We've promised our first three machines to two harbour boards and a drainage authority before next dredging season. So here's yours: a tracked underwater robot that a crane sets down in a silted basin or culvert, and that sucks up the silt and pumps it away while its driver stays on the quay. Today they send divers or drain the basin. Plan on 12 a year, at a build cost of about €160,000 each.

It has to work in 3 to 20 m of brackish water, IP68. I need 600 m³/h of slurry with 5 m of head left at its outlet, where the customer's line bolts on with a DN200 PN10 flange (eight 22 mm holes on 295). Nothing thicker than 25 mm may get into that line. Stones and rubbish stay aboard, at least half a cubic metre of them, and come out on the quay without anyone climbing in. It should clean 1.5 m ahead of its tracks at track level, get 300 mm below them, clear a lane as wide as itself from one standing position, and lift 170 kg at the suction end, its own slurry line included. The water is black, so the driver needs help to know where that end is. Empty, it may press on the ground with 15 kPa at most, reckoned in air, and it must turn on the spot on the quay.

The hired crane lifts 6.5 t, full load included, on a two-leg sling that goes round 35 mm pins. For the truck, keep it within 5.5 m long, 2.2 wide and 2.6 high. Power is 400 V three-phase, 47 kW in all. A steel fabricator builds it. His press brake takes 3 m, and there's no money for patterns or moulds.

The designer's answer:

**What the brief amounts to**

I budget 3.5 t in air, but adding up the parts gives about 4.0 t, so I check with 4.0. A full trap adds 0.75 m³ × 1.9 t/m³ = 1.4 t, which makes 5.4 t on the crane. The arm carries the 170 kg, which is full hose and spoil, plus a 90 kg suction tube.

**Decisions**

1. **Stones stop before the pump.** With the pump first, every stone and rope would go through the impeller. A 20 mm grate at the mouth would have only the mouth's 0.05 m² and would clog. So the slurry enters a spoil chamber, and the pump draws from it through a screen. Eighty slots of 160 x 20 give 0.25 m², five times the hose's bore. The price is a chamber under suction.

2. **DN250 suction line.** At 600 m³/h a 200 mm bore runs at 5.3 m/s and a 250 mm bore at 3.4, and losses go with the square: at least 2.4 times as much for the smaller. The pump is rated for 680 m³/h, or 3.85 m/s, which keeps gravel moving.

3. **A chamber that bears 0.45 bar.** I estimate 0.34 bar of suction at work. A relief valve opens at 0.4 bar and passes the full flow at 0.45. The door rib over the chamber then carries 0.045 N/mm² × 290 mm = 13 N/mm over 860 mm. That is 1.2 kNm, or about 240 MPa in a 40 x 40 x 3 tube, so the wall ribs are S355. The skins are 4 mm S235 and the bulkhead 6 mm. Painted mild steel with zinc anodes is chosen over stainless for its price.

4. **The machinery bay floods.** Sealed, the 2.3 x 1.04 x 0.81 m bay would displace 1.9 t of water and take much of the weight off the tracks. So pump, power unit and junction box are bought as submersible units.

5. **The pump lies on its side.** It is 960 mm long from suction flange to motor end, and the bay is 812 high. Lying across the bay, it bolts straight to the bulkhead.

6. **An arm, not a fixed mouth.** A fixed 273 mm tube would need seven passes for one lane, and could not reach below the tracks. Swing, boom (790), stick (800) and tube tilt keep the tube upright. At track level it reaches 1.94 m from the kingpin, or 1.68 m ahead of the belts. One cylinder on a 170 mm lever swings it 30° each way. A slewing ring would turn further than the lane needs.

7. **Cylinder sizes.** At full reach the boom's foot sees 260 kg × 9.81 × 1.84 m = 4.7 kNm, plus 1.5 from the links: 6.2 kNm. A 70 mm bore at 155 bar pushes with 60 kN and gives 8.6 kNm there, and 6.7 at its shortest lever, with the boom right down, where 5.9 are needed. The stick needs 3.3 kNm of 4.2, and the tilt 0.9 of 1.65. The arm's four main pivots are hardened 42CrMo4 pins in greased bronze bushes with dust seals, because they work in grit.

8. **A corrugated hose with a loop on the roof.** The loop gives the arm its slack. Smooth hose bent to three bores would need a loop 1,780 wide, wider than the bin. A hose that folds over its wire helix, ordered for a 375 mm least bend radius, turns at 400.

9. **500 mm belts.** 39.4 kN over 2 x 0.5 x 2.97 m is 13.3 kPa; 400 mm belts would give 16.6. To turn on the spot, each track needs µ × 39.4 × 2.97 / (4 × 1.22) = 24 µ kN. The drives give 3,330 Nm / 0.2 m = 16.6 kN, enough up to µ = 0.69.

10. **A push floor empties the trap.** A floor sloped at 35° would need 1.6 m of height over the bin's length, and tipping would lift the machinery too. Instead, a cylinder with 150 mm of stroke works a bar with ten wedges to and fro. Their faces push the load aft and their backs slide under it. A full load drags with about 7 kN at µ = 0.5; the cylinder pushes with 17.6.

11. **A tail door that opens level.** The load leaves under it over a chute, and pump, junction box and power unit slide out the same way. Two lock pins hold it shut for the crane, and open for people.

12. **Lifting.** Two 35 mm pins sit in lugs 130 apart on solid rails. If one pin takes two thirds of 5.4 t and its sling leg leans by 30°, it bends with 41 kN × 130 / 4 = 1.3 kNm: about 315 MPa in tempered 42CrMo4, which yields at 650 in the 50 mm bar that the pins' heads need.

13. **Finding the mouth.** Two lamp-ringed cameras aim at it, a scanning sonar covers the murk, and encoders in the cylinders report the arm's pose.

**Cables and hoses**

- The tether enters through the bin's floor to an oil-filled junction box. A stocking passes its pull to the rear lifting lug. Pump, power unit and jet pump draw 56 + 15 + 8 = 79 A.
- An aluminium pod holds the control board. An oil-filled box on the front deck holds eight proportional valves.
- The stick and tilt hoses bow over the arm's foot and slide through two hoops on the boom. They must stay free there.
- A 4 kW jet pump feeds a lance that loosens the silt.

**Making twelve a year without tooling**

- Plates: laser-cut, some bent or rolled into pipes. The longest bend, on the main beams, is 2,590 mm.
- Ribs, rails and pads: sawn tube and flat bar.
- Bosses and pins: turned. Pivot bores are finished after welding, so that distortion doesn't matter.
- Chassis and the arm's links: S355. Bin skins, suction tube and inlet pipework: S235. Screen: 316.
- Bought: belts, rollers, travel drives, cylinders, pump, power unit, hose, valves.

**Assembly and service**

1. Weld, bore and paint the chassis with its stern pipe. Fit valve box and jet pump, then rollers, drives, idlers and belts.
2. Pin on the arm with its cylinders.
3. Weld the bin and fit it out through its open tail.
4. Lower it onto the sills, whose holes leave 3 mm of play all round. A rubber sleeve joins the pump to the stern pipe.
5. Hang the door and drill its lock holes in place.
6. Fit sonar, pod, cameras and suction hose; fill, bleed and test in a tank.

The stakes outside each belt unbolt to let it off. A manhole in the floor reaches the bay.

**Check**

- 600 m³/h with 5 m left: 680 at 9 m, less 3.5 m for the 0.34 bar of suction and about 0.5 m in the stern pipe, leaves 5 m. To be tested, up to a full trap.
- 3 to 20 m, IP68: the hose's crest is 2.34 m up, so 3 m covers it. Sealing at 20 m is to be tested.
- DN200 outlet: met. The stern flange is cut from 24 mm plate, as the standard has it; the 20 mm of the other flanges would be 4 too thin.
- 25 mm limit: missed. The screen's 20 mm slots keep it only as long as the relief valve is shut. When it opens, it lets in unscreened water from the bay, which is a weak spot. A cage with 20 mm openings must go over its inlet in the bay. To add no more than 0.01 bar to the valve's 0.45 at full flow, it needs about 0.22 m² of openings. A basket as wide as the valve's body and 150 deep has half of that, and the tether runs close under the valve. The cage's shape, the cables' way round it and the valve's setting have to be worked out. So has the water's way on to the pump: with the screen choked, it leads through 0.028 m² of windows in a screen web, at 6.8 m/s, which takes at least another 0.23 bar. At full flow, bulkhead and screen aft of that web would then bear 0.68 bar, and the chamber is reckoned for 0.45.
- Half a cubic metre aboard: to be tested. The chamber has room for about 0.75, but its level switch stops the pump at about 0.5 if the load lies level, and sooner if it heaps up under the inlet. The push floor must spread the heap, and the switch can move to a second hole 100 mm higher, which a screw plug closes until then. That adds about 0.1 m³ but leaves only 15 of the screen's 80 slots above the load, no more than the hose's bore; real spoil must show which hole serves without opening the relief valve.
- Unloading without climbing in: to be tested with real spoil.
- 1.5 m ahead: 1.68 by geometry. The hose can't follow every pose, and the controller bars those; to be tested.
- 300 mm below the tracks: 400 by geometry, but in layers of 85 mm at most, because the bolts of the shoe under the tilt pivot ride that far above the mouth; to be tested with the hose on.
- Lane: by geometry 2.2 m at full reach, and wide enough from 1.6 m of reach outward; to be tested with the hose on and the swing's reliefs at their low setting.
- 170 kg, full hose included: met at boom, stick and tilt, with the tube upright.
- Finding the mouth: to be tested.
- 15 kPa: met as an average, 13.3, if the mass holds. The outstretched arm loads the front of the belts more; to be measured. With the centre of mass over 65 mm ahead of the belts' middle, the front passes 15, so its place must be worked out, and the buyer asked whether the limit is an average.
- Turning on the quay: missed on dry, rough concrete. It can hold rubber with µ = 0.8, which takes 24 × 0.8 × 0.2 = 3.8 kNm at each hub, against 3.33: stronger travel drives must be chosen, and tested there. With a full trap it must not be steered on land.
- 6.5 t crane: 5.4 t estimated; to be weighed. 35 mm pins: met.
- Truck: met, about 5.0 x 1.9 x 2.35 m with hose loops.
- 400 V, 47 kW: to be measured. 79 A at a power factor of 0.85 are 46.5 kW, and the 24 V supply takes 0.5, so nothing is left to spare for the tether, which loses about 0.2 kW in each 10 m. All three motors at full load thus miss the limit: their real loads must be worked out, or one motor held back.
- €160,000: not costed; quotes must settle it before release. Mild steel, bought units and no tooling serve it.
- 3 m brake: met. Twelve a year, and the first three before next dredging season: to be agreed with the fabricator.

The weakest spot is the boom's weld toe behind the fork. With the mouth stalled sideways and 71 bar in the swing cylinder I estimate 284 MPa there, good for some thousands of stalls to both sides. It needs strain gauges on the first unit. A crack could drop the arm as the crane brings it over the quay, so the swing cylinder's port reliefs are set to 35 bar on its bore and 47 on its rod side: half the stress, 142 MPa, lasts about eight times as many stalls, at half the side force. That leaves 1.9 kNm, or about 1 kN at full reach. Every machine's toe must still be checked for cracks before each season.

The model below still lacks the cage, a wide enough way from the relief valve to the pump, and the stronger travel drives. I won't release it until all three are in.

design.py (build123d, millimetres) builds the pieces and their assembly, and ends with product, the parts list, where each made piece names the folder of its shop programs. Part 1 of 6:

FILE: design.py
"""Tracked underwater desilting robot: a ribbed spoil bin on a rubber-tracked chassis, with a hydraulic arm that carries the suction tube.

The robot faces -x, its left side is -y, and x = 0 is the first hoop of the bin. Plates and bars are centred on their own z = 0.
"""
import math
from collections import namedtuple
from itertools import product as pairings

from build123d import *


LEFT, RIGHT = SIDES = (-1, 1)

# Bin
RIB, RIB_WALL, RIB_CORNER = 40, 3, 4  # square tube of all ribs
SKIN = 4
BAY, TAIL_BAY = 500, 260
HOOPS = [k * BAY for k in range(5)] + [4 * BAY + TAIL_BAY]
BIN_WIDTH, BIN_HEIGHT = 1610, 820  # over the skin
BIN_BOTTOM = 870
BIN_FRONT, BIN_REAR = HOOPS[0] - RIB / 2, HOOPS[-1] + RIB / 2
BIN_LENGTH, BIN_X = BIN_REAR - BIN_FRONT, (BIN_FRONT + BIN_REAR) / 2
BIN_TOP, BIN_Z, BIN_FLOOR = BIN_BOTTOM + BIN_HEIGHT, BIN_BOTTOM + BIN_HEIGHT / 2, BIN_BOTTOM + SKIN
POST_Y, ROOF = (BIN_WIDTH + RIB) / 2, BIN_TOP + RIB
SIDE_RAILS_Z = (1135, 1470)
INNER_RAIL_Y, OUTER_RAIL_Y, LIFT_RAIL_Y, HINGE_Y = 245, 480, 65, 570
ROOF_RAILS_Y, LIFT_BAYS = (OUTER_RAIL_Y, INNER_RAIL_Y, INNER_RAIL_Y, OUTER_RAIL_Y), (0, 3)  # bay by bay
TAIL_RAILS_Y, FRONT_RIBS_Y = (INNER_RAIL_Y, HINGE_Y), (235, 690)
LIFT_X, LIFT_RISE, LIFT_LUG, TAG_HOLE = (235, 1800), 85, (290, 75, 20), (100, -45, 22)  # lug: length, shoulder height, thickness; holes for tag lines: x, y, diameter
BULKHEAD_Y, BULKHEAD_T = 240, 6  # spoil chamber on its right, machinery bay on its left
CHAMBER_Y, CHAMBER_WIDTH, CHAMBER_HEIGHT = BULKHEAD_Y + BULKHEAD_T, BIN_WIDTH / 2 - SKIN - BULKHEAD_Y - BULKHEAD_T, BIN_HEIGHT - 2 * SKIN
CHAMBER_MID = CHAMBER_Y + CHAMBER_WIDTH / 2
BULKHEAD_RIB, BULKHEAD_RIBS_X, SIDE_RIBS_X = 60, (860, HOOPS[-1]), HOOPS[2:5]  # depth; with these and a rail along roof and floor, the chamber bears 0.45 bar of suction
RAMP_X, RAMP_SLOPE, RAMP_T, RAMP_RIM, TOE_HEIGHT = 755, 35, 5, 60, 85  # its foot, on the toe plate; it sends what falls from the inlet aft
PUSH_BASE_X, PUSH_BAR_X, PUSH_BAR = 185, (505, 2120), (40, 60, 4, 6)  # a cylinder under the ramp works the push floor, which walks the load out; bar: width, height, wall, corner
WEDGES_X, WEDGE = [870 + 235 * k for k in range(5)], (120, 45, 25, 4)  # their faces; width, height, slope of the back, sheet; the largest stone passes between them and the ribs
WEAR_STRIP_T, PUSH_PLAY, PUSH_GUIDE_X, PUSH_GUIDE, PUSH_GUIDE_BOLTS = 6, 1, 2100, (68, 25), 78  # guide: height, thickness
PUSH_Z, HAND_HOLE_AT, HAND_HOLE = BIN_FLOOR + WEAR_STRIP_T + PUSH_BAR[1] / 2, (290, 680), (320, 160, 50)  # in the floor, beside the cylinder
CHUTE, CHUTE_Y, CHUTE_SLOPE, CHUTE_DROP, CHUTE_BRACKETS_Y = (450, 630, 3), 555, 33, (4, 8), (400, 720)  # leads the load past the right sprocket
AIR_VALVES_X, AIR_VALVE_Z, AIR_VALVE_D, CREST_VENT_D = (400, 2130), 1645, 50, 12  # M50 x 1.5 and M12 x 1.5: the air leaves chamber and hose as the robot goes under
ROOF_WEBS_X, ROOF_WEB = (HOOPS[1], HOOPS[3], HOOPS[4]), (100, 8)  # carry the lifting lugs across the bay
MANHOLE_AT, MANHOLE = (750, -15), (440, 480, 60)  # in the floor, between junction box and oil ports: the bay floods, drains and is serviced through it
SCREEN_X, SCREEN_WIDTH, SCREEN_DEPTH, SCREEN_FOOT, SCREEN_T, SCREEN_R = 1475, 1060, 110, 44, 6, 12
SCREEN_SLOT, SCREEN_GRID = (160, 20), (200, 45, 5, 16)  # slot; pitch along, pitch up, columns, rows
SCREEN_BOLTS = (SCREEN_WIDTH + SCREEN_FOOT + 2 * SCREEN_R, 600)
SCREEN_SILL, SCREEN_GAP = 50, 8  # it stands so high that it comes out over the push floor; over and under it, clear of the fillet welds
SCREEN_Z = BIN_Z + SCREEN_SILL / 2
SCREEN_WEBS_X, SCREEN_WEB_DEPTH = (1375, 1775), SCREEN_DEPTH - SCREEN_T - 1
RELIEF_AT = (1160, 1470)  # x, z: behind the screen, so that it guards the screen too
LEVEL_SWITCH_AT, VACUUM_SENSOR_AT, SPARE_HOLE_AT, PROBE = (790, 1450), (985, 1215), (790, 1550), (27, 80, 60)  # x, z: ahead of the screen, behind it, and the switch's higher place; diameter, length, the level switch's rod
TAPPED_BLOCK, CLEAT_AT, CLEAT = (34, 15), (2080, SIDE_RAILS_Z[0]), (48, 70, 45, 8)  # side, thickness; the tether's cleat, DIN 3015-2 group 4
EARTH_X, EARTH_Z = 800, 1000
RUNNER, RUNNER_Y = (50, 20), 300  # tapped bar under the floor ribs
RUNNER_BOLTS, WELDMENT_HOLES = [k * 420 - 1050 for k in range(6)], {16: 22, 20: 26}  # bolts between two weldments have 3 of play all round
HOSE_HOLE, PUSH_HOSE_HOLE, HOSE_HOLE_D, TETHER_HOLE = (200, 60), (95, 170), 110, (1310, 130)  # in the floor

# Guard frame and what it carries
GUARD_REACH, GUARD_DROOP = 465, 10
CAMERA_PLATE, CAMERA_BOLTS = (90, 235, 5), 100
CAMERA_BALL, CAMERA_AXIS, CAMERA_TAIL, CAMERA_AIM = (32, 40), 62, 50, (35, 20)  # ball: diameter, drop; aimed so far below the guard frame and inward, at the mouth on the bed
TIE, BAR_TIES_Y, ARM_TIES = (7.6, 1.6), (330, -395), (50, 250)  # cable ties: width, thickness; along the front bar and the left arm
SONAR_AT, SONAR_ARM = (-230, 770, 1250), (60, 10)
POD_X, POD_Y, POD_Z = -250, 430, 1470
POD_D, POD_WALL, POD_LENGTH = 220, 15, 440
POD_SEAT, POD_SPIGOT, POD_CAP, POD_DOME, POD_SCREWS = 192, 32, 15, 45, (206, 8)
POD_CORD, POD_GROOVE = 5, (184, 6.6, (7, 19))  # two O-rings at each end; their grooves' diameter, width and distances from the flange
POD_PLUG, POD_ANODE = (0, -72), (50, 14)  # the port for the vacuum test; the pod's own zinc, on its nose
POD_GLANDS = [(x, 15) for x in (-60, -20, 20, 60)] + [(x, 55) for x in (-40, 0, 40)]
SADDLE_T, SADDLE_EAR, SADDLE_BOLTS, SADDLE_PITCH, SADDLE_PAD = 30, 25, 300, 280, 15
BOARD, BOARD_HOLES, BOARD_START = (260, 150, 1.6), (120, 134, 3, 2), 45
TERMINALS = [(along, -x) for along, (x, _) in zip((55, -90, -90, -90, -45, -45, -45), POD_GLANDS)]  # on the board, each in line with its gland
TRAY_T, TRAY_FLANGE, TRAY_SCREWS, TRAY_Y, STANDOFF = 2, 36, 120, -53, 8

# Tail door
DOOR_SEAL, DOOR_GAP, DOOR_STOP = (20, 8.5, 1.5), 8, 16  # hollow seal as fitted: width, height, wall; the stops hold the gap
SEAL_Y, SEAL_HEIGHT = (BULKHEAD_Y + 22, POST_Y - 2), BIN_HEIGHT + 36  # its middle line, round the spoil chamber
DOOR_STOPS_Y = (-POST_Y - 8, 200, POST_Y + 8)
DOOR_X = BIN_REAR + DOOR_GAP + SKIN + RIB / 2
DOOR_HINGE, DOOR_PIN = (2360, 1740), (2395, 1320)  # x, z; the cylinders bottom when the door is fully open, and are its stop
HORN_LEVER, HORN_RISE, HORN_R, HORN_ARM = 75, 30, 25, (5, 50)  # arm: underside and top over the roof, to give the cylinders their lever
DOOR_OPENS, DOOR_GUIDES_Z, DOOR_LUG_T = 90, (1275, 1525), 30  # open, it lies level with the roof, and all the machinery slides out under it
STRIKER, GUIDE_PLAY = (30, 60, 8), 4
LOCK_PIN, LOCK_HOLE, LOCK_FLOAT, LOCK_REACH, LOCK_PULL = (16, 80), 17, 5, 38, 100  # a pin through each upper guide locks the door shut for the crane; it floats so far to each side
HOLD_OPEN, HOLD_OPEN_ANGLE, HOLD_OPEN_R = 45, -8, 18  # from the hinge to the hole in which a lock pin holds the door open; the metal round it
DOOR_VALVE_AT, DOOR_VALVE, DOOR_VALVE_BOLTS = (2140, 1020), (130, 170, 70), 130
TWIN_CLAMP = (33, 67, 36, 3)  # DIN 3015-3, on the door's hoses: height, length, pitch of the hoses, cover plate

# Pipework: EN 1092-1 PN10 flanges (outside, bolt circle, holes, pipe)
DN250, DN200 = (395, 350, 12, 273), (340, 295, 8, 219.1)
FLANGE_T, FLANGE_HOLE, PIPE_WALL = 20, 22, 6
STERN_FLANGE_T = 24  # the standard's thickness, for the customer's joint
GASKET_T, GASKET_GAP = 3, 2.5
INLET_AT, INLET_RISER, INLET_BEND, INLET_TURN = (240, 655), 90, 254, -14
DOUBLER_T, DOUBLER_X, DOUBLER_Y = 10, (BIN_FRONT, HOOPS[1] - RIB / 2), (OUTER_RAIL_Y - RIB / 2, BIN_WIDTH / 2 - SKIN)  # under the roof, from the inlet to the ribs and walls round it
OUTLET_STUB, OUTLET_BEND, OUTLET_PIPE, OUTLET_SADDLE = 90, 203, 300, (300, 65)  # saddle: width, lap on the drive beam; the stern pipe is part of the chassis, which takes the delivery hose's drag
OUTLET_GAP, SLEEVE, SLEEVE_CLAMP = 30, (150, 10), (30, 1.5, 100)  # a rubber sleeve joins the pump to it: length, wall; its clamps: width, band, apart
HOSE_BORE, HOSE_CREST, HOSE_PITCH, HOSE_CUFF = 250, 280, 28, 130
HOSE_WALL, HOSE_FLANK, HOSE_WIRE, HOSE_LEAST_BEND = 5, 6, 6, 375  # the wall is corrugated inside too, with flanks so long along the hose; all bend radii are those of its middle line
HOSE_ROOF_BEND, HOSE_SAG, HOSE_TUBE_BEND = 400, 2000, 500  # radii: the turn behind the inlet, the sag onto the first hoop, the arch over the suction tube
HOSE_LEADS = (320, 450)  # straight out from the cuffs to the first and the last corner
HOSE_LIE = [(1010, -280, 2160), (-280, -220, 1680), (-1580, -430, 2350)]  # the corners between them, which the bends round off

# Slurry pump and power unit
PUMP_X, SUCTION_STUB, DISCHARGE_T = 1565, 90, 24
VOLUTE_WIDTH, VOLUTE_T, CHEEK_T, VOLUTE_DROP = 140, 18, 15, 350
VOLUTE_R1, VOLUTE_R2, THROAT = 195, 260, 190
OUTLET_X = PUMP_X + 2 * VOLUTE_R2 - VOLUTE_R1 - THROAT / 2
IMPELLER_D, IMPELLER_BACK, IMPELLER_HUB = 330, 16, (95, 70)
VANES, VANE_T, VANE_HEIGHT, VANE_GAP = 4, 16, 118, 1.5
VANE_LINE = [(78, 0), (115, 45), (151, 85)]  # radius and angle along a vane
MOTOR_D, MOTOR_LENGTH, MOTOR_PILOT, MOTOR_BOLTS, MOTOR_FLANGE = 380, 680, 340, (430, 8), (470, 25)
BEARER_T, BEARER_WIDTH, HPU_BEARER_X, PUMP_BEARER_AT = 25, 50, 345, (1290, -175)  # where they start; they run to the tail, as rails for the machinery to slide on
BEARER_TOP = BIN_FLOOR + BEARER_T
PUMP_Z = BEARER_TOP + VOLUTE_DROP
SLEEVE_Z = BEARER_TOP - GASKET_GAP - FLANGE_T - OUTLET_STUB - OUTLET_GAP / 2
OUTLET_Z = SLEEVE_Z - OUTLET_GAP / 2 - OUTLET_STUB - OUTLET_BEND
PUMP_Y = BULKHEAD_Y - GASKET_GAP - FLANGE_T - SUCTION_STUB - CHEEK_T - VOLUTE_WIDTH / 2
HPU_AT, HPU_AXIS, HPU_ROWS, HPU_FLANGE_X, HPU_FOOT = (625, -470), 245, 230, 198, 20
HPU_HOLES = [end * HPU_FLANGE_X + side * 30 for end in SIDES for side in SIDES]
HPU_SPOTS = [(x, side * HPU_ROWS / 2) for x in HPU_HOLES for side in SIDES]
PUMP_FEET_Y, PUMP_FOOT_T, PUMP_BOLTS = (HPU_AT[1] - HPU_ROWS / 2, PUMP_BEARER_AT[1]), 15, 460
JUNCTION_AT, JUNCTION_BOX, JUNCTION_BOLTS = (1140, -12), (400, 220, 260), (460, 160)  # it stands across the bay
COMPENSATOR_AT, COMPENSATOR_BOLTS = (375, 135), (170, 170)

# Undercarriage
TRACK_Y, TRACK_WIDTH, TRACK_PITCH, TRACK_STRAIGHT = 610, 500, 90, 33  # pitches between idler and sprocket
CARCASS, GROUSER, TRACK_SLOT, TRACK_GUIDE = 30, (46, 28, 25), (50, 30), (22, 42, 25)  # bar: root, tip, height; guide rib: from, to, height
WHEEL_R, IDLER_X = 195, -630
TREAD_Z = CARCASS + GROUSER[2]
AXLE_Z, SPROCKET_X = TREAD_Z + WHEEL_R, IDLER_X + TRACK_STRAIGHT * TRACK_PITCH
TEETH, TOOTH, SPROCKET_T, SPROCKET_PILOT, SPROCKET_BOLTS = 14, (42, 18, 222), 25, 190, (230, 12)  # tooth: root, tip, tip radius
TOOLING_HOLES = (320, 6)  # in the sprocket, by which it is screwed down while its seat is milled
DRIVE_PILOT, DRIVE_BOLTS, DRIVE_PLATE = 165, (196, 12), (25, 130, 420)  # plate: thickness, radius, reach
PILOT_PLAY = 0.08  # off both pilots of a travel drive, in seats milled to H8; the faces that its class 10.9 screws clamp stay bare
DRIVE_REACH, DRIVE_PORTS, DRIVE_DRAIN, DRIVE_SOCKETS = 235, [(-25, 20), (25, 20)], [(0, 48)], [(-30, -30), (30, -30)]  # oil; case drain; the encoder's bus, in and out
BEAM_X, BEAM_INSIDE, BEAM_Z, BEAM_T, SOLE_T = (-380, 2110), (108, 90), 262, 8, 12
BEAM_LENGTH, BEAM_MID, BEAM_HALF = BEAM_X[1] - BEAM_X[0], sum(BEAM_X) / 2, BEAM_INSIDE[0] / 2 + BEAM_T
BEAM_TOP, SOLE_Z = BEAM_Z + BEAM_INSIDE[1] / 2 + BEAM_T, BEAM_Z - BEAM_INSIDE[1] / 2 - SOLE_T
Roller = namedtuple("Roller", "tread waist shaft neck ear bolt")  # diameters; the end blocks' neck, ear and bolt
TRACK_ROLLER, CARRIER_ROLLER = Roller(140, 84, 35, 62, 20, 12), Roller(100, 40, 25, 44, 15, 10)  # both run outside the belt's ribs, and their waists clear them
ROLLERS_X, CARRIERS_X, ROLLER_LENGTH, ROLLER_WAIST = [-280 + 450 * k for k in range(6)], (360, 1350), 140, 90
ROLLER_Z, CARRIER_Z = TREAD_Z + TRACK_ROLLER.tread / 2, AXLE_Z + WHEEL_R - CARRIER_ROLLER.tread / 2
BLOCK, BLOCK_BOLTS = (120, 25), 94  # length, thickness
IDLER_T, IDLER_RIM, IDLER_WEB, IDLER_HUB, IDLER_SHAFT, IDLER_JOURNAL = 40, 25, 14, 100, 50, 30
FORK_T, FORK_LENGTH, FORK_PLAY, FORK_WEB_X, WEB_T = 12, 550, 1, -400, 15
RETRACTION = 100  # of the idler with the grease let out: 200 of slack, of which the belt's ribs need 80 to pass it
TAKE_UP = 50  # the stroke that is left with a new belt, for 100 more of its length
ADJUSTER_D, ADJUSTER_RAM, ADJUSTER_PISTON, ADJUSTER_BASE, ANCHOR_X, ANCHOR_T = 80, (63, 300), (68, 40), 50, 225, 20  # ram and piston: diameter, length
ADJUSTER_X, GREASE_VALVE_X = FORK_WEB_X + WEB_T, ANCHOR_X - ADJUSTER_BASE / 2

# Chassis
STONE_ROOM = 65  # between the belt's bars and the outriggers over them; a stone that wedges between two bars stands out 44 at most
DECK_Z, DECK_T, DECK_X, DECK_Y = 2 * AXLE_Z + STONE_ROOM + RIB, 8, (-480, -70), (215, 890)
DECK_ARMS_X, STAKE_Y, STAKE_LENGTH = (-460, -100), 910, 300
CHANNEL_T, CHANNEL_R, CHANNEL_FLANGE = 6, 10, 70
MAIN_Y, MAIN_X, MAIN_HOLES_X, MAIN_HOLE_D = 330, (DECK_X[0], BEAM_X[1]), (250, 750, 1250, 1750), 140
MAIN_DEPTH, MAIN_Z, MAIN_MID = DECK_Z - BEAM_TOP, (DECK_Z + BEAM_TOP) / 2, sum(MAIN_X) / 2
SILL_DEPTH = BIN_BOTTOM - RIB - RUNNER[1] - DECK_Z
CROSS_BEAM, CROSS_BEAMS_X = (100, 80, 5), (-150, 900, 1750)
SILL_HOLES, ANODES_X = 420, (120, 620, 1120, 1620)
NOSE_T, NOSE_TOP, NOSE_LUG_T, NOSE_SHELF, DIAPHRAGM_T = 15, 650, 20, 90, 25
VALVE_BOX_AT, VALVE_BASE, VALVE_LID, VALVE_RIM = (-270, -548), (380, 650, 142, 6), (330, 600, 185, 4), (20, 8)  # x, y, height, sheet; thickness of rim and flange
LID_SCREWS, LID_PLUGS, MANIFOLD, MANIFOLD_BOLTS = (355, 625, 4, 7), (15, -235), (90, 480, 120), (60, 400)
ARM_UNIONS = [(y, z) for z in (105, 55) for y in (-100, -150, -200, -250)]  # on the front wall
END_UNIONS = [(x, z) for z in (105, 55) for x in (-150, -100, 100, 150)]  # on the inner end
PUSH_UNIONS = [(-50, 80), (50, 80)]  # between them
COMPENSATION_UNION, CABLE_ENTRY, PLUG_BOSS = (0, 55), (0, 115), (36, 10)
DRAIN_PLUG = (20, 85)  # on the outer end
JET_PUMP_AT, JET_PUMP_HEIGHT, JET_PUMP_BOLTS, JET_PUMP_TIES = (-275, 575), 630, (200, 200), (266, 6)
JET_THREAD, NIPPLE_LENGTH, JET_END = (41.9, 2.309, 20), 50, 66  # G 1 1/4: diameter, pitch, length; a swaged hose end beyond it

# Arm. A link's x runs along it; its y points down on the boom and aft on the stick.
SWING_X, SWING_Z, SWING_BOSS, SWING_LEVER, SWING_CYLINDER_Z = -620, 490, (80, 210), 170, 450
SWING_BACK, SWING_BACK_T, SWING_BACK_Z = 55, 15, (400, 690)
SWING_WEB_T, SWING_WEB_RISE = 25, 80  # over the boss's middle: it carries the swing's torque, as close under the boom's foot as its weld allows
BOOM_FOOT, BOOM_CYLINDER_BASE = (-780, 640), (-875, 525)  # x, z
BOOM_RISE, BOOM_LENGTH, BOOM_TIP, BOOM_HALF, BOOM_LUG = 27, 790, 940, 52, (530, 98)
BOOM_TIP_R, BOOM_NOSE, BOOM_NOSE_T = 48, (-80, 20), 15  # a plate across the tip carries the stick cylinder's lugs: from, to, counted from its pin
BOOM_DIAPHRAGM_INSET, BOOM_DIAPHRAGM_CLIP = 15, 10  # its middle, from the end of the boom's bottom; off its corners
STICK_LEAN, STICK_LENGTH, STICK_WIDTH, STICK_EDGES, STICK_LUG, TILT_BASE = 7, 800, 92, (-45, 60), (650, -85), (375, 25)
STICK_COVER_Y, BOOM_COVERS, STICK_COVERS = -33, ((60, 700), (60, 640)), ((60, 720), (130, 330))  # covers: from, to
STICK_WEB_Y = -14  # closes the stick against torsion where the tilt cylinder lies in its back
TILT_LEVER, TILT_LEVER_ANGLE, TILT_LEVER_R, TILT_LUG_T = 105, -45, 30, 20
TUBE_AHEAD, TUBE_Z, LADDER_TOP, LADDER_WIDTH = 340, (15, 1270), 600, 70  # the mouth lies under water
SHOE, SHOE_BOLTS_X, SHOE_BAR = (255, 148, 124, 4), (-110, -50, 10), 150  # length, width, height, sheet: it keeps the bed off the tilt pivot, lever and rod eye
LANCE_D, LANCE_WALL, LANCE_BEND, LANCE_LEGS, NOZZLE = 40, 3, 100, (80, 275), (21, 6)
CLAMP_BARS, CLAMP_BAR, CLAMPS_Y, CLAMP = (310, 700), (240, 40, 10), (-75, -150), (33, 42, 26, 3)  # DIN 3015-1 group 2: height, length, bolt pitch, cover plate
HOOPS_ON_BOOM, HOOP_ROD, HOOP_LEG, HOSE_LANE = (130, 520), 8, 50, 18
JET_CLAMP_X, JET_CLAMP = 560, (66, 86, 66, 3)  # DIN 3015-1 group 6, on the right of the boom
PLATE_T, BOOM_T, LUG_T, COVER_T, BOSS_D = 10, 12, 12, 10, 70
SWING_RANGE, BOOM_RANGE, STICK_RANGE, TILT_RANGE = [-30, 30], [-30, 50], [-28, 72], [-3, 77]

# Pivots
PIN_D, AXLE_D = 35, 40  # tilt and lifting pins; kingpin, boom and stick pins
RUN, BUSHED_RUN = 0.1, 0.15  # off a pin; off one in a made bush, which closes by 0.06 as it is pressed in. Plating takes 0.04 of either.
PRESS, BOUGHT_PRESS = 0.07, 0.08  # on a made bush and a bought one
END_PLAY, PIN_PLAY = 0.5, 1  # each side of a boss or eye; along a pin, for the welded fork's width and its paint
BUSH_WALL, BUSH_LENGTH, BUSH_FLANGE, BUSH_RIM = 7.5, {PIN_D: 30, AXLE_D: 40}, 3, 12.5
PIN_SEAL, SEAL_SEAT, GREASE_GROOVE = (5, 4), 4.3, (3, 1, 1.5)  # a dust seal in each bush's flange: section, width; its seat's depth; grooves: width, depth of the ring and the straight one
PIN_RELIEF = (3, 0.3)  # width, depth: under the head of a ground pin
PIN_HEAD, PIN_TAIL, KEEPER, KEEPER_BITE, KEEPER_SCREWS = 8, 14, (28, 54, 6), 5, (9, 32)  # screws: beyond the pin, apart
PIN_FLAT, PIN_STOP = 1, (8, 20, 6)  # a flat on a clevis pin's head, so far outside its shank, and the block beside it that keeps it from turning
CIRCLIPS = {25: (23.9, 1.2, 3, 4.4), 30: (28.6, 1.5, 3.5, 5)}  # DIN 471: groove, thickness, width, lug
BOSS_ROOM = 2 * (BUSH_FLANGE + END_PLAY)
BOOM_WIDTH = STICK_WIDTH + BOSS_ROOM + 2 * BOOM_T
CHEEKS_WIDTH = BOOM_WIDTH + BOSS_ROOM + 2 * LUG_T
SWING_BACK_WIDTH = CHEEKS_WIDTH + 16
LADDER_SPAN = STICK_WIDTH - 2 * PLATE_T - BOSS_ROOM
FORK_WIDTH = BEAM_INSIDE[0] - 2 * FORK_PLAY
NOSE_HEIGHT = SWING_BOSS[1] + BOSS_ROOM + 2 * NOSE_LUG_T
LIFT_WIDTH = 2 * LIFT_RAIL_Y + LIFT_LUG[2]

# Hydraulic cylinders
Ram = namedtuple("Ram", "bore rod stroke closed tube pin eye_width neck base piston gland stop_tube", defaults=[0])
RAM_200 = Ram(70, 35, 200, 425, 82, 30, 35, 34, 28, 50, 67)
RAM_300 = Ram(70, 35, 300, 525, 82, 30, 35, 34, 28, 50, 67, stop_tube=62)  # the tube ends the stroke before the stick meets the boom
RAM_150 = Ram(50, 30, 150, 355, 60, 25, 30, 29, 22, 40, 73)
RAM_135 = RAM_150._replace(stroke=135, closed=362, piston=62)  # its ends stop the tilt before the ladder meets the stick or its cylinder
STOP_TUBE_D = 50  # on the rod, between piston and gland
PORT_D, ELBOW_RISE, ELBOW_SPOUT = 16.7, 16, 34  # G 3/8
EYE_SEAT = {25: 32, 30: 38}  # for sealed composite bushes, which need no grease
LUGS_WIDTH = RAM_200.eye_width + 2 * END_PLAY + 2 * LUG_T
SWING_SHIM = 4  # each side of the swing cylinder's base, faced to suit so that the cylinder lies level with the lever
SWING_FORK = LUGS_WIDTH + 2 * SWING_SHIM

# Hoses and cables
OIL_HOSE, MAIN_HOSE, DRAIN_HOSE, OIL_PIPE, JET_HOSE, TETHER, CORD, SENSOR_CORD, BAND = 16, 22, 12, 12, 45, 30, 11, 7, 3  # diameters
COIL_AT, COIL_R, COIL_TURNS = (2180, 30), 205, 3  # the tether on the roof
GRIP_D, GRIP_ARC, GRIP_LINK = 42, 120, (30, 10)  # the stocking on its first turn; link: radius, wire

# Fasteners: across flats, head height, nut height, clearance hole, pitch
HEX = {6: (10, 4, 5.2, 6.6, 1), 8: (13, 5.3, 6.8, 9, 1.25), 10: (16, 6.4, 8.4, 11, 1.5), 12: (18, 7.5, 10.8, 13.5, 1.75), 16: (24, 10, 14.8, 17.5, 2), 20: (30, 12.5, 18, 22, 2.5)}
CAP_HEAD = {6: (10, 5), 8: (13, 6), 10: (16, 8), 12: (18, 10)}  # diameter, key
WASHER, WASHER_20, HEAVY_WASHER, TOOTHED_WASHER = (10.5, 20, 2), (21, 37, 3), (17, 40, 6), (10.5, 18, 0.9)  # ISO 7089 M10 and M20, DIN 7349 M16, DIN 6797 A M10
CLEAR = {d: row[3] for d, row in HEX.items()}
NIPPLE_D, UNION_D, GLAND_D, TETHER_GLAND_D = 12, 18, 20, 50  # M12 x 1, M18 x 1.5, M20 x 1.5, M50 x 1.5

BOTTOM, TOP = (Align.CENTER, Align.CENTER, Align.MIN), (Align.CENTER, Align.CENTER, Align.MAX)
FLIP = Rot(180, 0, 0)


def polar(radius, degrees):
    return radius * math.cos(math.radians(degrees)), radius * math.sin(math.radians(degrees))


def bolt_circle(diameter, count):
    return [polar(diameter / 2, (k + 0.5) * 360 / count) for k in range(count)]


def corners(x, y):
    return [(a * x / 2, b * y / 2) for a in SIDES for b in SIDES]


def less(point, origin):
    return point[0] - origin[0], point[1] - origin[1]


def holes(spots, diameter):
    """Cuts round holes in the sketch at hand."""
    with Locations(*spots):
        Circle(diameter / 2, mode=Mode.SUBTRACT)


def blind_thread(size, depth):
    """Cuts a tapped hole in the part at hand, with three pitches of drilled hole under it."""
    Hole(size / 2, depth)
    Hole((size - HEX[size][4]) / 2, depth + 3 * HEX[size][4])


def rounded_outline(*points):
    """A polygon from (x, y) or (x, y, corner radius)."""
    with BuildSketch(mode=Mode.PRIVATE) as outline:
        with BuildLine():
            Polyline(*[p[:2] for p in points], close=True)
        make_face()
        for x, y, radius in (p for p in points if len(p) == 3):
            fillet(outline.vertices().sort_by_distance((x, y, 0))[0], radius)
    return outline.sketch


def taper(a, radius_a, b, radius_b):
    """Two circles and the tangents between them."""
    heading = math.degrees(math.atan2(b[1] - a[1], b[0] - a[0]))
    spread = math.degrees(math.acos((radius_a - radius_b) / math.dist(a, b)))
    at = lambda centre, radius, angle: Vector(centre) + Vector(polar(radius, heading + angle))
    with BuildSketch(mode=Mode.PRIVATE) as outline:
        with BuildLine():
            ThreePointArc(at(a, radius_a, spread), at(a, radius_a, 180), at(a, radius_a, -spread))
            Line(at(a, radius_a, -spread), at(b, radius_b, -spread))
            ThreePointArc(at(b, radius_b, -spread), at(b, radius_b, 0), at(b, radius_b, spread))
            Line(at(b, radius_b, spread), at(a, radius_a, spread))
        make_face()
    return outline.sketch


def lug_outline(foot_from, foot_to, foot_y, radius):
    """A round end about the origin, with tangents to a straight foot at y = foot_y."""
    way = math.copysign(1, foot_y)
    touch = [polar(radius, math.degrees(math.atan2(foot_y, x) + side * way * math.acos(radius / math.hypot(x, foot_y)))) for x, side in ((foot_from, 1), (foot_to, -1))]
    with BuildSketch(mode=Mode.PRIVATE) as outline:
        with BuildLine():
            Polyline(touch[0], (foot_from, foot_y), (foot_to, foot_y), touch[1])
            TangentArc(touch[1], touch[0], tangent=Vector(touch[1]) - Vector(foot_to, foot_y))
        make_face()
    return outline.sketch


def plate(sketch, thickness):
    with BuildPart() as part:
        extrude(sketch.sketch_local, amount=thickness / 2, dir=(0, 0, 1), both=True)
    return part.part


def panel(length, width, thickness, *drilled):
    """A rectangular plate; drilled: (spots, diameter) pairs."""
    with BuildSketch() as face:
        Rectangle(length, width)
        for spots, diameter in drilled:
            holes(spots, diameter)
    return plate(face, thickness)


def turned(*profile):
    """A body of revolution about z, from (diameter, z) corners."""
    with BuildPart() as part:
        with BuildSketch(Plane.XZ):
            with BuildLine():
                Polyline(*[(d / 2, z) for d, z in profile], close=True)
            make_face()
        revolve(axis=Axis.Z)
    return part.part


def box_tube(length, width=RIB, height=RIB, wall=RIB_WALL, corner=RIB_CORNER):
    with BuildSketch() as section:
        RectangleRounded(width, height, corner)
        RectangleRounded(width - 2 * wall, height - 2 * wall, corner - wall, mode=Mode.SUBTRACT)
    return plate(section, length)


def pipe(diameter, wall, length):
    with BuildPart() as part:
        Cylinder(diameter / 2, length, align=BOTTOM)
        Hole(diameter / 2 - wall)
    return part.part


def strip_stations(run):
    """For a run of flats and (inside radius, angle) bends whose first item is the thickness: each item with the place of its start on the underside."""
    thickness, at, stations = run[0], Location(), []
    for item in run[1:]:
        stations.append((item, at))
        if isinstance(item, tuple):
            reach = item[0] + thickness if item[1] > 0 else -item[0]
            at = at * Pos(0, 0, reach) * Rot(0, -item[1], 0) * Pos(0, 0, -reach)
        else:
            at = at * Pos(item, 0, 0)
    return stations


def bent_strip(run, width, base):
    """Bent sheet, its bends along y. The middle of item number base lies on the origin, underside on z = 0."""
    thickness, stations = run[0], strip_stations(run)
    home = (stations[base][1] * Pos(stations[base][0] / 2, 0, 0)).inverse()
    with BuildPart() as part:
        for item, at in stations:
            edge_on = home * at * Pos(0, 0, thickness / 2) * Plane.YZ.location * Face.make_rect(width, thickness)
            if isinstance(item, tuple):
                reach = item[0] + thickness if item[1] > 0 else -item[0]
                revolve(edge_on, Axis((0, 0, reach), (0, -math.copysign(1, item[1]), 0)).located(home * at), abs(item[1]))
            else:
                extrude(edge_on, amount=item)
    return part.part


def channel_run(width, legs, thickness, radius):
    bend = radius + thickness
    return [thickness, legs - bend, (radius, 90), width - 2 * bend, (radius, 90), legs - bend]


def upright(x, y, z):
    """For a plate in the side view: its x aft, its y up, its z to the left."""
    return Pos(x, y, z) * Rot(90, 0, 0)


def across(x, y, z):
    """For a plate in the front view: its x to the right, its y up, its z aft."""
    return Plane((x, y, z), x_dir=(0, 1, 0), z_dir=(1, 0, 0)).location


def outward(side, x, y, z):
    """On that side of the robot, with z pointing outward."""
    return Pos(x, side * y, z) * Rot(-90 * side, 0, 0)


def pair(at, width, thickness):
    """The two plates of a fork that is so wide overall."""
    return [at * Pos(0, 0, side * (width - thickness) / 2) for side in SIDES]


def ends(at, length):
    """Both ends of a boss, z pointing out of it."""
    return [at * Pos(0, 0, length / 2), at * FLIP * Pos(0, 0, length / 2)]


def spread(at, spots, z=0):
    return [at * Pos(x, y, z) for x, y in spots]


def keeper_spots(pin_at, diameter, turn=0):
    return [tuple((Pos(*pin_at) * Rot(0, 0, turn) * Pos(diameter / 2 + KEEPER_SCREWS[0], side * KEEPER_SCREWS[1] / 2)).position)[:2] for side in SIDES]


BOOM = upright(BOOM_FOOT[0], 0, BOOM_FOOT[1]) * Rot(0, 0, 180 - BOOM_RISE)
STICK = BOOM * Pos(BOOM_LENGTH, 0) * Rot(0, 0, 90 + BOOM_RISE - STICK_LEAN)
WRIST = STICK * Pos(STICK_LENGTH, 0) * Rot(0, 0, 90 + STICK_LEAN)
TUBE_X = WRIST.position.X - TUBE_AHEAD
KINGPIN = Pos(SWING_X, 0, SWING_Z)
SWING_CYLINDER_X = SWING_X + RAM_200.closed + RAM_200.stroke / 2
DIAPHRAGM_X = SWING_CYLINDER_X + 50
TILT_EYE = polar(TILT_LEVER, TILT_LEVER_ANGLE)
LADDER_FOOT = TILT_EYE[1] - TILT_LEVER_R

INLET = Pos(*INLET_AT, BIN_TOP + INLET_RISER) * Rot(0, 0, INLET_TURN)
INLET_FACE = INLET * Pos(INLET_BEND + FLANGE_T, 0, INLET_BEND) * Rot(0, 90, 0)
TUBE_FACE = Pos(TUBE_X, 0, TUBE_Z[1] + FLANGE_T)


# ---------------------------------------------------------------- Bin

def make_post():
    return box_tube(BIN_HEIGHT + 2 * RIB)


def make_cross_rib():
    return box_tube(BIN_WIDTH)


def make_rail():
    return box_tube(BAY - RIB)


def make_lifting_rail():
    """Solid, so that it carries a lifting lug's load to the cross ribs and roof webs"""
    return panel(RIB, RIB, BAY - RIB)


def make_short_rail():
    return box_tube(TAIL_BAY - RIB)


def make_wall_rib():
    return box_tube(BIN_HEIGHT)


def make_bulkhead_rib():
    """Stands in the chamber, against the bulkhead or behind a post of the side wall."""
    return box_tube(CHAMBER_HEIGHT, RIB, BULKHEAD_RIB)


def make_chamber_rail():
    """Under the roof of the two bays that have no rail over the chamber"""
    return box_tube(2 * BAY + RIB)


RAMP_LENGTH = (RAMP_X - BIN_FRONT) / math.cos(math.radians(RAMP_SLOPE))


def make_ramp():
    return panel(RAMP_LENGTH, CHAMBER_WIDTH, RAMP_T)


def make_ramp_rib():
    return box_tube(CHAMBER_WIDTH)


def push_bar_notch(floor):
    """Cuts the way for the push bar and its wear strip in the sketch at hand, from the floor's height up."""
    with Locations((0, floor)):
        RectangleRounded(PUSH_BAR[0] + 2 * PUSH_PLAY, 2 * (WEAR_STRIP_T + PUSH_BAR[1] + PUSH_PLAY), PUSH_BAR[3], mode=Mode.SUBTRACT)


def make_toe_plate():
    """Closes the chamber under the ramp's foot and guides the push bar; the water that the suction draws in round the bar keeps grit out of the guide."""
    with BuildSketch() as face:
        Rectangle(CHAMBER_WIDTH, TOE_HEIGHT)
        push_bar_notch(-TOE_HEIGHT / 2)
    return plate(face, PLATE_T)


PUSH_BAR_LENGTH, PUSH_EYE_X = PUSH_BAR_X[1] - PUSH_BAR_X[0], PUSH_BASE_X + RAM_150.closed
PUSH_BAR_HOLE, WEAR_STRIP_X = PUSH_EYE_X - sum(PUSH_BAR_X) / 2, (RAMP_X - RIB, BIN_REAR)


def make_wear_strip():
    return panel(WEAR_STRIP_X[1] - WEAR_STRIP_X[0], PUSH_BAR[0], WEAR_STRIP_T)


def make_push_bar():
    """Its front end, at -z, is the fork for the cylinder's eye."""
    with BuildPart() as bar:
        add(box_tube(PUSH_BAR_LENGTH, *PUSH_BAR))
        with Locations(across(0, 0, PUSH_BAR_HOLE)):
            Hole(RAM_150.pin / 2)
    return bar.part


def make_push_bar_cap():
    width, height, wall, corner = PUSH_BAR
    with BuildSketch() as face:
        RectangleRounded(width - wall, height - wall, corner - wall / 2)
    return plate(face, wall)


def wedge_run(height, slope, sheet):
    """An upright face, and a back that slopes down to the level of its foot."""
    face, (cos, sin) = height - 2 * sheet, polar(1, slope)
    return [sheet, face, (sheet, 90 + slope), math.floor((face + sheet * cos) / sin)]


WEDGE_RUN = wedge_run(*WEDGE[1:])


def make_push_wedge():
    """Its face pushes the load aft, and on the way back it slides under it."""
    return bent_strip(WEDGE_RUN, WEDGE[0], 0)


def make_push_guide():
    """Holds the push bar's tail down and in line; it stands on two tapped blocks, at y = 0."""
    (height, thickness), half = PUSH_GUIDE, (PUSH_GUIDE_BOLTS + TAPPED_BLOCK[0]) / 2
    with BuildPart() as guide:
        with BuildSketch():
            add(rounded_outline((-half, 0), (half, 0), (half, height, 5), (-half, height, 5)))
            push_bar_notch(-TAPPED_BLOCK[1])
        extrude(amount=thickness / 2, both=True)
        with Locations(*[upright(side * PUSH_GUIDE_BOLTS / 2, 0, 0) for side in SIDES]):
            Hole(CLEAR[10] / 2)
    return guide.part


def make_push_cylinder_lug():
    """Stands on the floor, over its rail."""
    with BuildSketch() as face:
        add(lug_outline(-120, 26, BIN_FLOOR - PUSH_Z, 26))
        holes([(0, 0)], RAM_150.pin)
    return plate(face, LUG_T)


def make_chute():
    return panel(*CHUTE)


def make_chute_bracket():
    """Hangs under the rear cross rib, whose lower rear edge is its origin."""
    (gap, drop), (run, fall) = CHUTE_DROP, polar(CHUTE[0] - 70, -CHUTE_SLOPE)
    with BuildSketch() as face:
        add(rounded_outline((-RIB, 0), (-RIB, -70, 20), (gap + run - 10, fall - drop - 15), (gap + run, fall - drop), (gap, -drop), (-4, 0)))
    return plate(face, 6)


def make_screen_web():
    """Stiffens the bulkhead and backs the screen; the slurry passes through its windows."""
    with BuildSketch() as face:
        Rectangle(SCREEN_WEB_DEPTH, CHAMBER_HEIGHT)
        with GridLocations(0, 150, 1, 5):
            RectangleRounded(52, 110, 15, mode=Mode.SUBTRACT)
    return plate(face, LUG_T)


BAY_WIDTH = BULKHEAD_Y + BIN_WIDTH / 2 - SKIN


def make_roof_web():
    depth, thickness = ROOF_WEB
    with BuildSketch() as face:
        Rectangle(BAY_WIDTH, depth)
        holes([(side * 400, depth / 2) for side in SIDES], 40)  # let the air pass as the bay floods
    return plate(face, thickness)


def make_tapped_block():
    """Fits into the end of a rib, or is welded on as a pad."""
    side, thickness = TAPPED_BLOCK
    with BuildSketch() as face:
        RectangleRounded(side - 0.2, side - 0.2, 2)
        holes([(0, 0)], 10)
    return plate(face, thickness)


def make_side_skin():
    return panel(BIN_LENGTH, BIN_HEIGHT, SKIN)


def make_front_skin():
    return panel(BIN_WIDTH, BIN_HEIGHT, SKIN)


def make_roof_skin():
    return panel(BIN_LENGTH, BIN_WIDTH - 2 * SKIN, SKIN, ([less(INLET_AT, (BIN_X, 0))], DN250[3] - 2 * PIPE_WALL))


DOUBLER_MID = (sum(DOUBLER_X) / 2, sum(DOUBLER_Y) / 2)


def make_inlet_doubler():
    """A fillet in its hole joins it to the roof just under the riser's wall."""
    return panel(DOUBLER_X[1] - DOUBLER_X[0], DOUBLER_Y[1] - DOUBLER_Y[0], DOUBLER_T, ([less(INLET_AT, DOUBLER_MID)], DN250[3]))


def make_floor_skin():
    on_floor = lambda at, spots=((0, 0),): [(at[0] + x - BIN_X, at[1] + y) for x, y in spots]
    feet = on_floor(JUNCTION_AT, corners(*JUNCTION_BOLTS[::-1])) + on_floor(COMPENSATOR_AT, corners(*COMPENSATOR_BOLTS))
    with BuildSketch() as face:
        Rectangle(BIN_LENGTH, BIN_WIDTH - 2 * SKIN)
        for at, size in ((MANHOLE_AT, MANHOLE), (HAND_HOLE_AT, HAND_HOLE)):
            with Locations(*on_floor(at)):
                RectangleRounded(*size, mode=Mode.SUBTRACT)
        holes(on_floor((OUTLET_X, PUMP_Y)), DN200[0] + 24)  # with room for a ring spanner
        holes(on_floor(HOSE_HOLE) + on_floor(PUSH_HOSE_HOLE), HOSE_HOLE_D)
        holes(on_floor(TETHER_HOLE), TETHER_GLAND_D + 0.5)
        holes(feet, CLEAR[10])
        holes(on_floor(HPU_AT, HPU_SPOTS), CLEAR[16])
    return plate(face, SKIN)


def make_bulkhead():
    """Open to the bay under the ramp, where it floods and drains with it."""
    on_wall = lambda at, spots=((0, 0),): [(at[0] + x - BIN_X, at[1] + z - BIN_Z) for x, z in spots]
    slope, front, floor = math.tan(math.radians(RAMP_SLOPE)), BIN_FRONT + RAMP_RIM - BIN_X, -CHAMBER_HEIGHT / 2
    toe = RAMP_X - BIN_X + (TOE_HEIGHT - RAMP_RIM / math.cos(math.radians(RAMP_SLOPE))) / slope
    with BuildSketch() as face:
        add(rounded_outline((-BIN_LENGTH / 2, floor), (front, floor), (front, floor + (toe - front) * slope, 30), (toe, floor), (BIN_LENGTH / 2, floor), (BIN_LENGTH / 2, -floor), (-BIN_LENGTH / 2, -floor)))
        holes(on_wall((BIN_FRONT + RAMP_RIM / 2, BIN_FLOOR + TOE_HEIGHT - RIB + (RAMP_X - BIN_FRONT - RAMP_RIM / 2) * slope)), 20)  # for the air under the ramp's top
        for at, size, hole in (((PUMP_X, PUMP_Z), DN200, WELDMENT_HOLES[20]), (RELIEF_AT, DN250, FLANGE_HOLE)):
            holes(on_wall(at), size[3] - 2 * PIPE_WALL)
            holes(on_wall(at, bolt_circle(*size[1:3])), hole)
        holes(on_wall((0, AIR_VALVE_Z), pairings(AIR_VALVES_X, [0])), AIR_VALVE_D + 0.5)
        holes(on_wall(LEVEL_SWITCH_AT) + on_wall(VACUUM_SENSOR_AT) + on_wall(SPARE_HOLE_AT), GLAND_D + 0.5)
        holes(on_wall((SCREEN_X, SCREEN_Z), corners(*SCREEN_BOLTS)), CLEAR[10])
    return plate(face, BULKHEAD_T)


SCREEN_HEIGHT, SCREEN_FLANK = CHAMBER_HEIGHT - SCREEN_SILL - 2 * SCREEN_GAP, SCREEN_DEPTH - 2 * (SCREEN_R + SCREEN_T)
SCREEN_RUN = [SCREEN_T, SCREEN_FOOT, (SCREEN_R, -90), SCREEN_FLANK, (SCREEN_R, 90), SCREEN_WIDTH - 2 * (SCREEN_R + SCREEN_T), (SCREEN_R, 90), SCREEN_FLANK, (SCREEN_R, -90), SCREEN_FOOT]

def make_screen():
    with BuildPart() as screen:
        add(bent_strip(SCREEN_RUN, SCREEN_HEIGHT, 4))
        with BuildSketch():
            with GridLocations(*SCREEN_GRID):
                SlotOverall(*SCREEN_SLOT)
            with Locations(*corners(*SCREEN_BOLTS)):
                Circle(CLEAR[10] / 2)
        extrude(amount=SCREEN_DEPTH, mode=Mode.SUBTRACT)
    return screen.part


SCREEN_SILL_RUN = channel_run(SCREEN_WIDTH, SCREEN_DEPTH, SCREEN_T, SCREEN_R)


def make_screen_sill():
    with BuildPart() as sill:
        add(bent_strip(SCREEN_SILL_RUN, SCREEN_SILL, 2))
        with BuildSketch():
            with GridLocations(*SCREEN_GRID[:3], 1):
                SlotOverall(*SCREEN_SLOT)
        extrude(amount=SCREEN_T, mode=Mode.SUBTRACT)
    return sill.part


def make_runner():
    return panel(BIN_LENGTH, *RUNNER, ([(x, 0) for x in RUNNER_BOLTS], 16))


def make_lifting_lug(tapped=False):
    length, shoulder, thickness = LIFT_LUG
    with BuildSketch() as face:
        add(rounded_outline((-length / 2, -LIFT_RISE), (length / 2, -LIFT_RISE), (length / 2, shoulder - LIFT_RISE, 15), (-length / 2, shoulder - LIFT_RISE, 15)))
        Circle(65)
        holes([(0, 0)], PIN_D)
        holes([(side * TAG_HOLE[0], TAG_HOLE[1]) for side in SIDES], TAG_HOLE[2])
        if tapped:
            holes(keeper_spots((0, 0), PIN_D), 8)
    return plate(face, thickness)


def make_inlet_riser():
    return pipe(DN250[3], PIPE_WALL, INLET_RISER)


def make_elbow(diameter, radius):
    """A butt-weld elbow that starts up the z axis and turns toward +x."""
    with BuildPart() as elbow:
        with BuildSketch():
            Circle(diameter / 2)
            Circle(diameter / 2 - PIPE_WALL, mode=Mode.SUBTRACT)
        revolve(axis=Axis((radius, 0, 0), (0, 1, 0)), revolution_arc=90)
    return elbow.part


def make_flange(size, thickness=FLANGE_T):
    outside, circle, count, pipe_d = size
    with BuildSketch() as face:
        Circle(outside / 2)
        holes([(0, 0)], pipe_d - 2 * PIPE_WALL)
        holes(bolt_circle(circle, count), FLANGE_HOLE)
    return plate(face, thickness)


CREST_VENT, CREST_VENT_DEPTHS = across(1 - DN250[0] / 2, 0, 0) * FLIP, (15, 80)  # thread, passage


def make_inlet_flange():
    """Its crown, toward -x, is the highest point of the bin's inlet, and is drilled for a vent"""
    with BuildPart() as flange:
        add(make_flange(DN250))
        split(bisect_by=Plane(CREST_VENT), keep=Keep.BOTTOM)
        with Locations(CREST_VENT):
            Hole(CREST_VENT_D / 2, CREST_VENT_DEPTHS[0])
            Hole((CREST_VENT_D - 1.5) / 2, CREST_VENT_DEPTHS[1])
    return flange.part


def make_gasket(size):
    return make_flange(size, GASKET_T)


def make_guard_arm(side):
    """Along z, from the post at -z to the mitred corner at +z; its y points up."""
    with BuildPart() as arm:
        add(box_tube(GUARD_REACH + 2 * RIB))
        split(bisect_by=Plane((0, 0, -GUARD_REACH / 2), z_dir=(0, math.tan(math.radians(GUARD_DROOP)), 1)))
        split(bisect_by=Plane((0, 0, GUARD_REACH / 2), z_dir=(-side, 0, -1)))
    return arm.part


def make_guard_bar():
    with BuildPart() as bar:
        add(box_tube(2 * POST_Y + 2 * RIB))
        for side in SIDES:
            split(bisect_by=Plane((0, 0, side * POST_Y), z_dir=(-1, 0, -side)))
    return bar.part


def make_camera_plate():
    return panel(*CAMERA_PLATE, ([(0, side * CAMERA_BOLTS / 2) for side in SIDES], CLEAR[8]))


def make_sonar_arm():
    reach = BIN_FRONT - SKIN - SONAR_AT[0]
    with BuildSketch() as face:
        add(lug_outline(-52, 32, -reach, SONAR_ARM[0] / 2))
        holes([(0, 0)], CLEAR[20])
    return plate(face, SONAR_ARM[1])


def make_saddle_pad():
    return panel(50, SADDLE_BOLTS + 40, SADDLE_PAD, ([(0, side * SADDLE_BOLTS / 2) for side in SIDES], 10))


def make_valve_pad():
    return panel(60, DOOR_VALVE[1], SADDLE_PAD, ([(0, side * DOOR_VALVE_BOLTS / 2) for side in SIDES], 10))


def make_hinge_horn():
    """Stands on the rear cross rib, reaches over the door to the hinge, its origin, and rises from there to the cylinder's pin."""
    (x, roof), pin, lock, foot = less((BIN_REAR - RIB, ROOF), DOOR_HINGE), polar(HORN_LEVER, HORN_RISE), polar(HOLD_OPEN, HOLD_OPEN_ANGLE), 60
    under, top = (roof + height for height in HORN_ARM)
    with BuildSketch() as face:
        add(rounded_outline((x - foot, roof - RIB), (x, roof - RIB), (x, roof), (x + RIB, roof), (x + RIB, under), (0, under), pin, (pin[0], top), (x + 30, top, 60), (x - foot, roof)))
        add(taper((0, 0), HORN_R, pin, HORN_R))
        add(taper((0, 0), HORN_R, lock, HOLD_OPEN_R))
        add(taper(pin, HORN_R, lock, HOLD_OPEN_R))
        holes([(0, 0), pin], RAM_150.pin)
        holes([lock], LOCK_HOLE)
    return plate(face, LUG_T)


def make_guide_striker():
    return panel(*STRIKER)


def make_lock_lug():
    """Stands out from the rear post, just over a guide of the door, through whose slot it is drilled with the door shut on its stops."""
    with BuildSketch() as face:
        add(lug_outline(-RIB / 2, RIB / 2, -LOCK_REACH, RIB / 2))
        holes([(0, 0)], LOCK_HOLE)
    return plate(face, LUG_T)


# ---------------------------------------------------------------- Tail door

def make_door_skin():
    return panel(BIN_WIDTH + 2 * RIB, BIN_HEIGHT + 2 * RIB, SKIN)


def make_door_seal():
    """Hollow, and vented so that the water's depth doesn't flatten it. It stands 11 high when free, and the shut door squeezes it by 27 %; drawn squeezed"""
    (width, height, wall), span = DOOR_SEAL, SEAL_Y[1] - SEAL_Y[0]
    with BuildPart() as seal:
        for inset, mode in ((0, Mode.ADD), (2 * wall, Mode.SUBTRACT)):
            with BuildSketch():
                RectangleRounded(span + width - inset, SEAL_HEIGHT + width - inset, 25 + (width - inset) / 2)
                RectangleRounded(span - width + inset, SEAL_HEIGHT - width + inset, 25 - (width - inset) / 2, mode=Mode.SUBTRACT)
            extrude(amount=(height - inset) / 2, both=True, mode=mode)
        with Locations(*[upright(0, side * (SEAL_HEIGHT + width) / 2, 0) for side in SIDES]):
            Cylinder(2, 4 * wall, mode=Mode.SUBTRACT)
    return seal.part


def make_door_stop():
    return panel(DOOR_STOP, DOOR_STOP, DOOR_GAP)


def make_door_hinge_lug():
    """Its lower hole comes into line with the horns' when the door is fully open."""
    (face_x, top), lock = less((DOOR_X + RIB / 2, ROOF), DOOR_HINGE), polar(HOLD_OPEN, HOLD_OPEN_ANGLE - DOOR_OPENS)
    with BuildSketch() as face:
        add(rounded_outline((face_x, top - 130), (face_x + 20, top - 130), (lock[0] + HOLD_OPEN_R + 1, lock[1]), (-face_x, 0), (face_x, 0)))
        Circle(-face_x)
        holes([(0, 0)], EYE_SEAT[RAM_150.pin])
        holes([lock], LOCK_HOLE)
    return plate(face, DOOR_LUG_T)


def make_door_cylinder_lug():
    """Straddles a rib of the door."""
    with BuildSketch() as face:
        add(lug_outline(-22, 80, DOOR_X - RIB / 2 - DOOR_PIN[0], 26))
        holes([(0, 0)], RAM_150.pin)
    return plate(face, LUG_T)


def make_door_guide():
    """A finger on the door's edge that leads it onto the striker of the rear post, and takes a lock pin."""
    inner, outer = STRIKER[2] + GUIDE_PLAY, LOCK_REACH + LOCK_FLOAT + RIB / 2
    with BuildSketch() as face:
        add(rounded_outline((-RIB / 2, 0), (RIB / 2, 0), (RIB / 2 + 25, 20), (RIB / 2 + 25, outer, 12), (-75, outer, 10), (-75, inner + 9), (-60, inner), (-RIB / 2, inner)))
        holes([(22, 27)], 14)
        with Locations((HOOPS[-1] - DOOR_X, LOCK_REACH)):
            SlotCenterToCenter(2 * LOCK_FLOAT, LOCK_HOLE, rotation=90, mode=Mode.SUBTRACT)
    return plate(face, LUG_T)


# ---------------------------------------------------------------- Slurry pump, bought as a unit, and its seating

def make_outlet_stub():
    return pipe(DN200[3], PIPE_WALL, OUTLET_STUB)


def make_outlet_pipe():
    return pipe(DN200[3], PIPE_WALL, OUTLET_PIPE)


def make_outlet_saddle():
    """One on each face of the drive beam; it cradles the lower half of the pipe, whose axis is its origin."""
    width, lap = OUTLET_SADDLE
    foot = BEAM_Z + CROSS_BEAM[1] / 2 - lap - OUTLET_Z
    with BuildSketch() as face:
        add(rounded_outline((-width / 2, foot), (width / 2, foot), (width / 2, 0, 20), (-width / 2, 0, 20)))
        holes([(0, 0)], DN200[3])
    return plate(face, PLATE_T)


SLEEVE_D, SLEEVE_GRIP = DN200[3] + 2 * SLEEVE[1], 0.5


def make_outlet_sleeve():
    """Drawn into the pipes that it is stretched over."""
    return pipe(SLEEVE_D, SLEEVE[1] + SLEEVE_GRIP, SLEEVE[0])


def make_sleeve_clamp():
    """Drawn tight, with its bolt on the +x side, as one solid"""
    width, thickness, _ = SLEEVE_CLAMP
    with BuildPart() as clamp:
        Cylinder(SLEEVE_D / 2 + thickness, width)
        with Locations(*[(SLEEVE_D / 2 + 7, side * 20) for side in SIDES]):
            Cylinder(9, width)
        with Locations(upright(SLEEVE_D / 2 + 8, 0, 0)):
            Cylinder(4, 70)
            with Locations((0, 0, 30)):
                Cylinder(6.5, 8, align=BOTTOM)
        Hole(SLEEVE_D / 2)
    return clamp.part


def bearer(start, bolts_x=()):
    """From start to the tail, with threads for the pump's feet."""
    along = lambda places: [(x - (start + BIN_REAR) / 2, 0) for x in places]
    return panel(BIN_REAR - start, BEARER_WIDTH, BEARER_T, (along([PUMP_X + side * PUMP_BOLTS / 2 for side in SIDES]), 16), *[(along([x]), CLEAR[16]) for x in bolts_x])


def make_pump_bearer():
    return bearer(PUMP_BEARER_AT[0])


def make_power_unit_bearer():
    return bearer(HPU_BEARER_X, [HPU_AT[0] + x for x in HPU_HOLES])
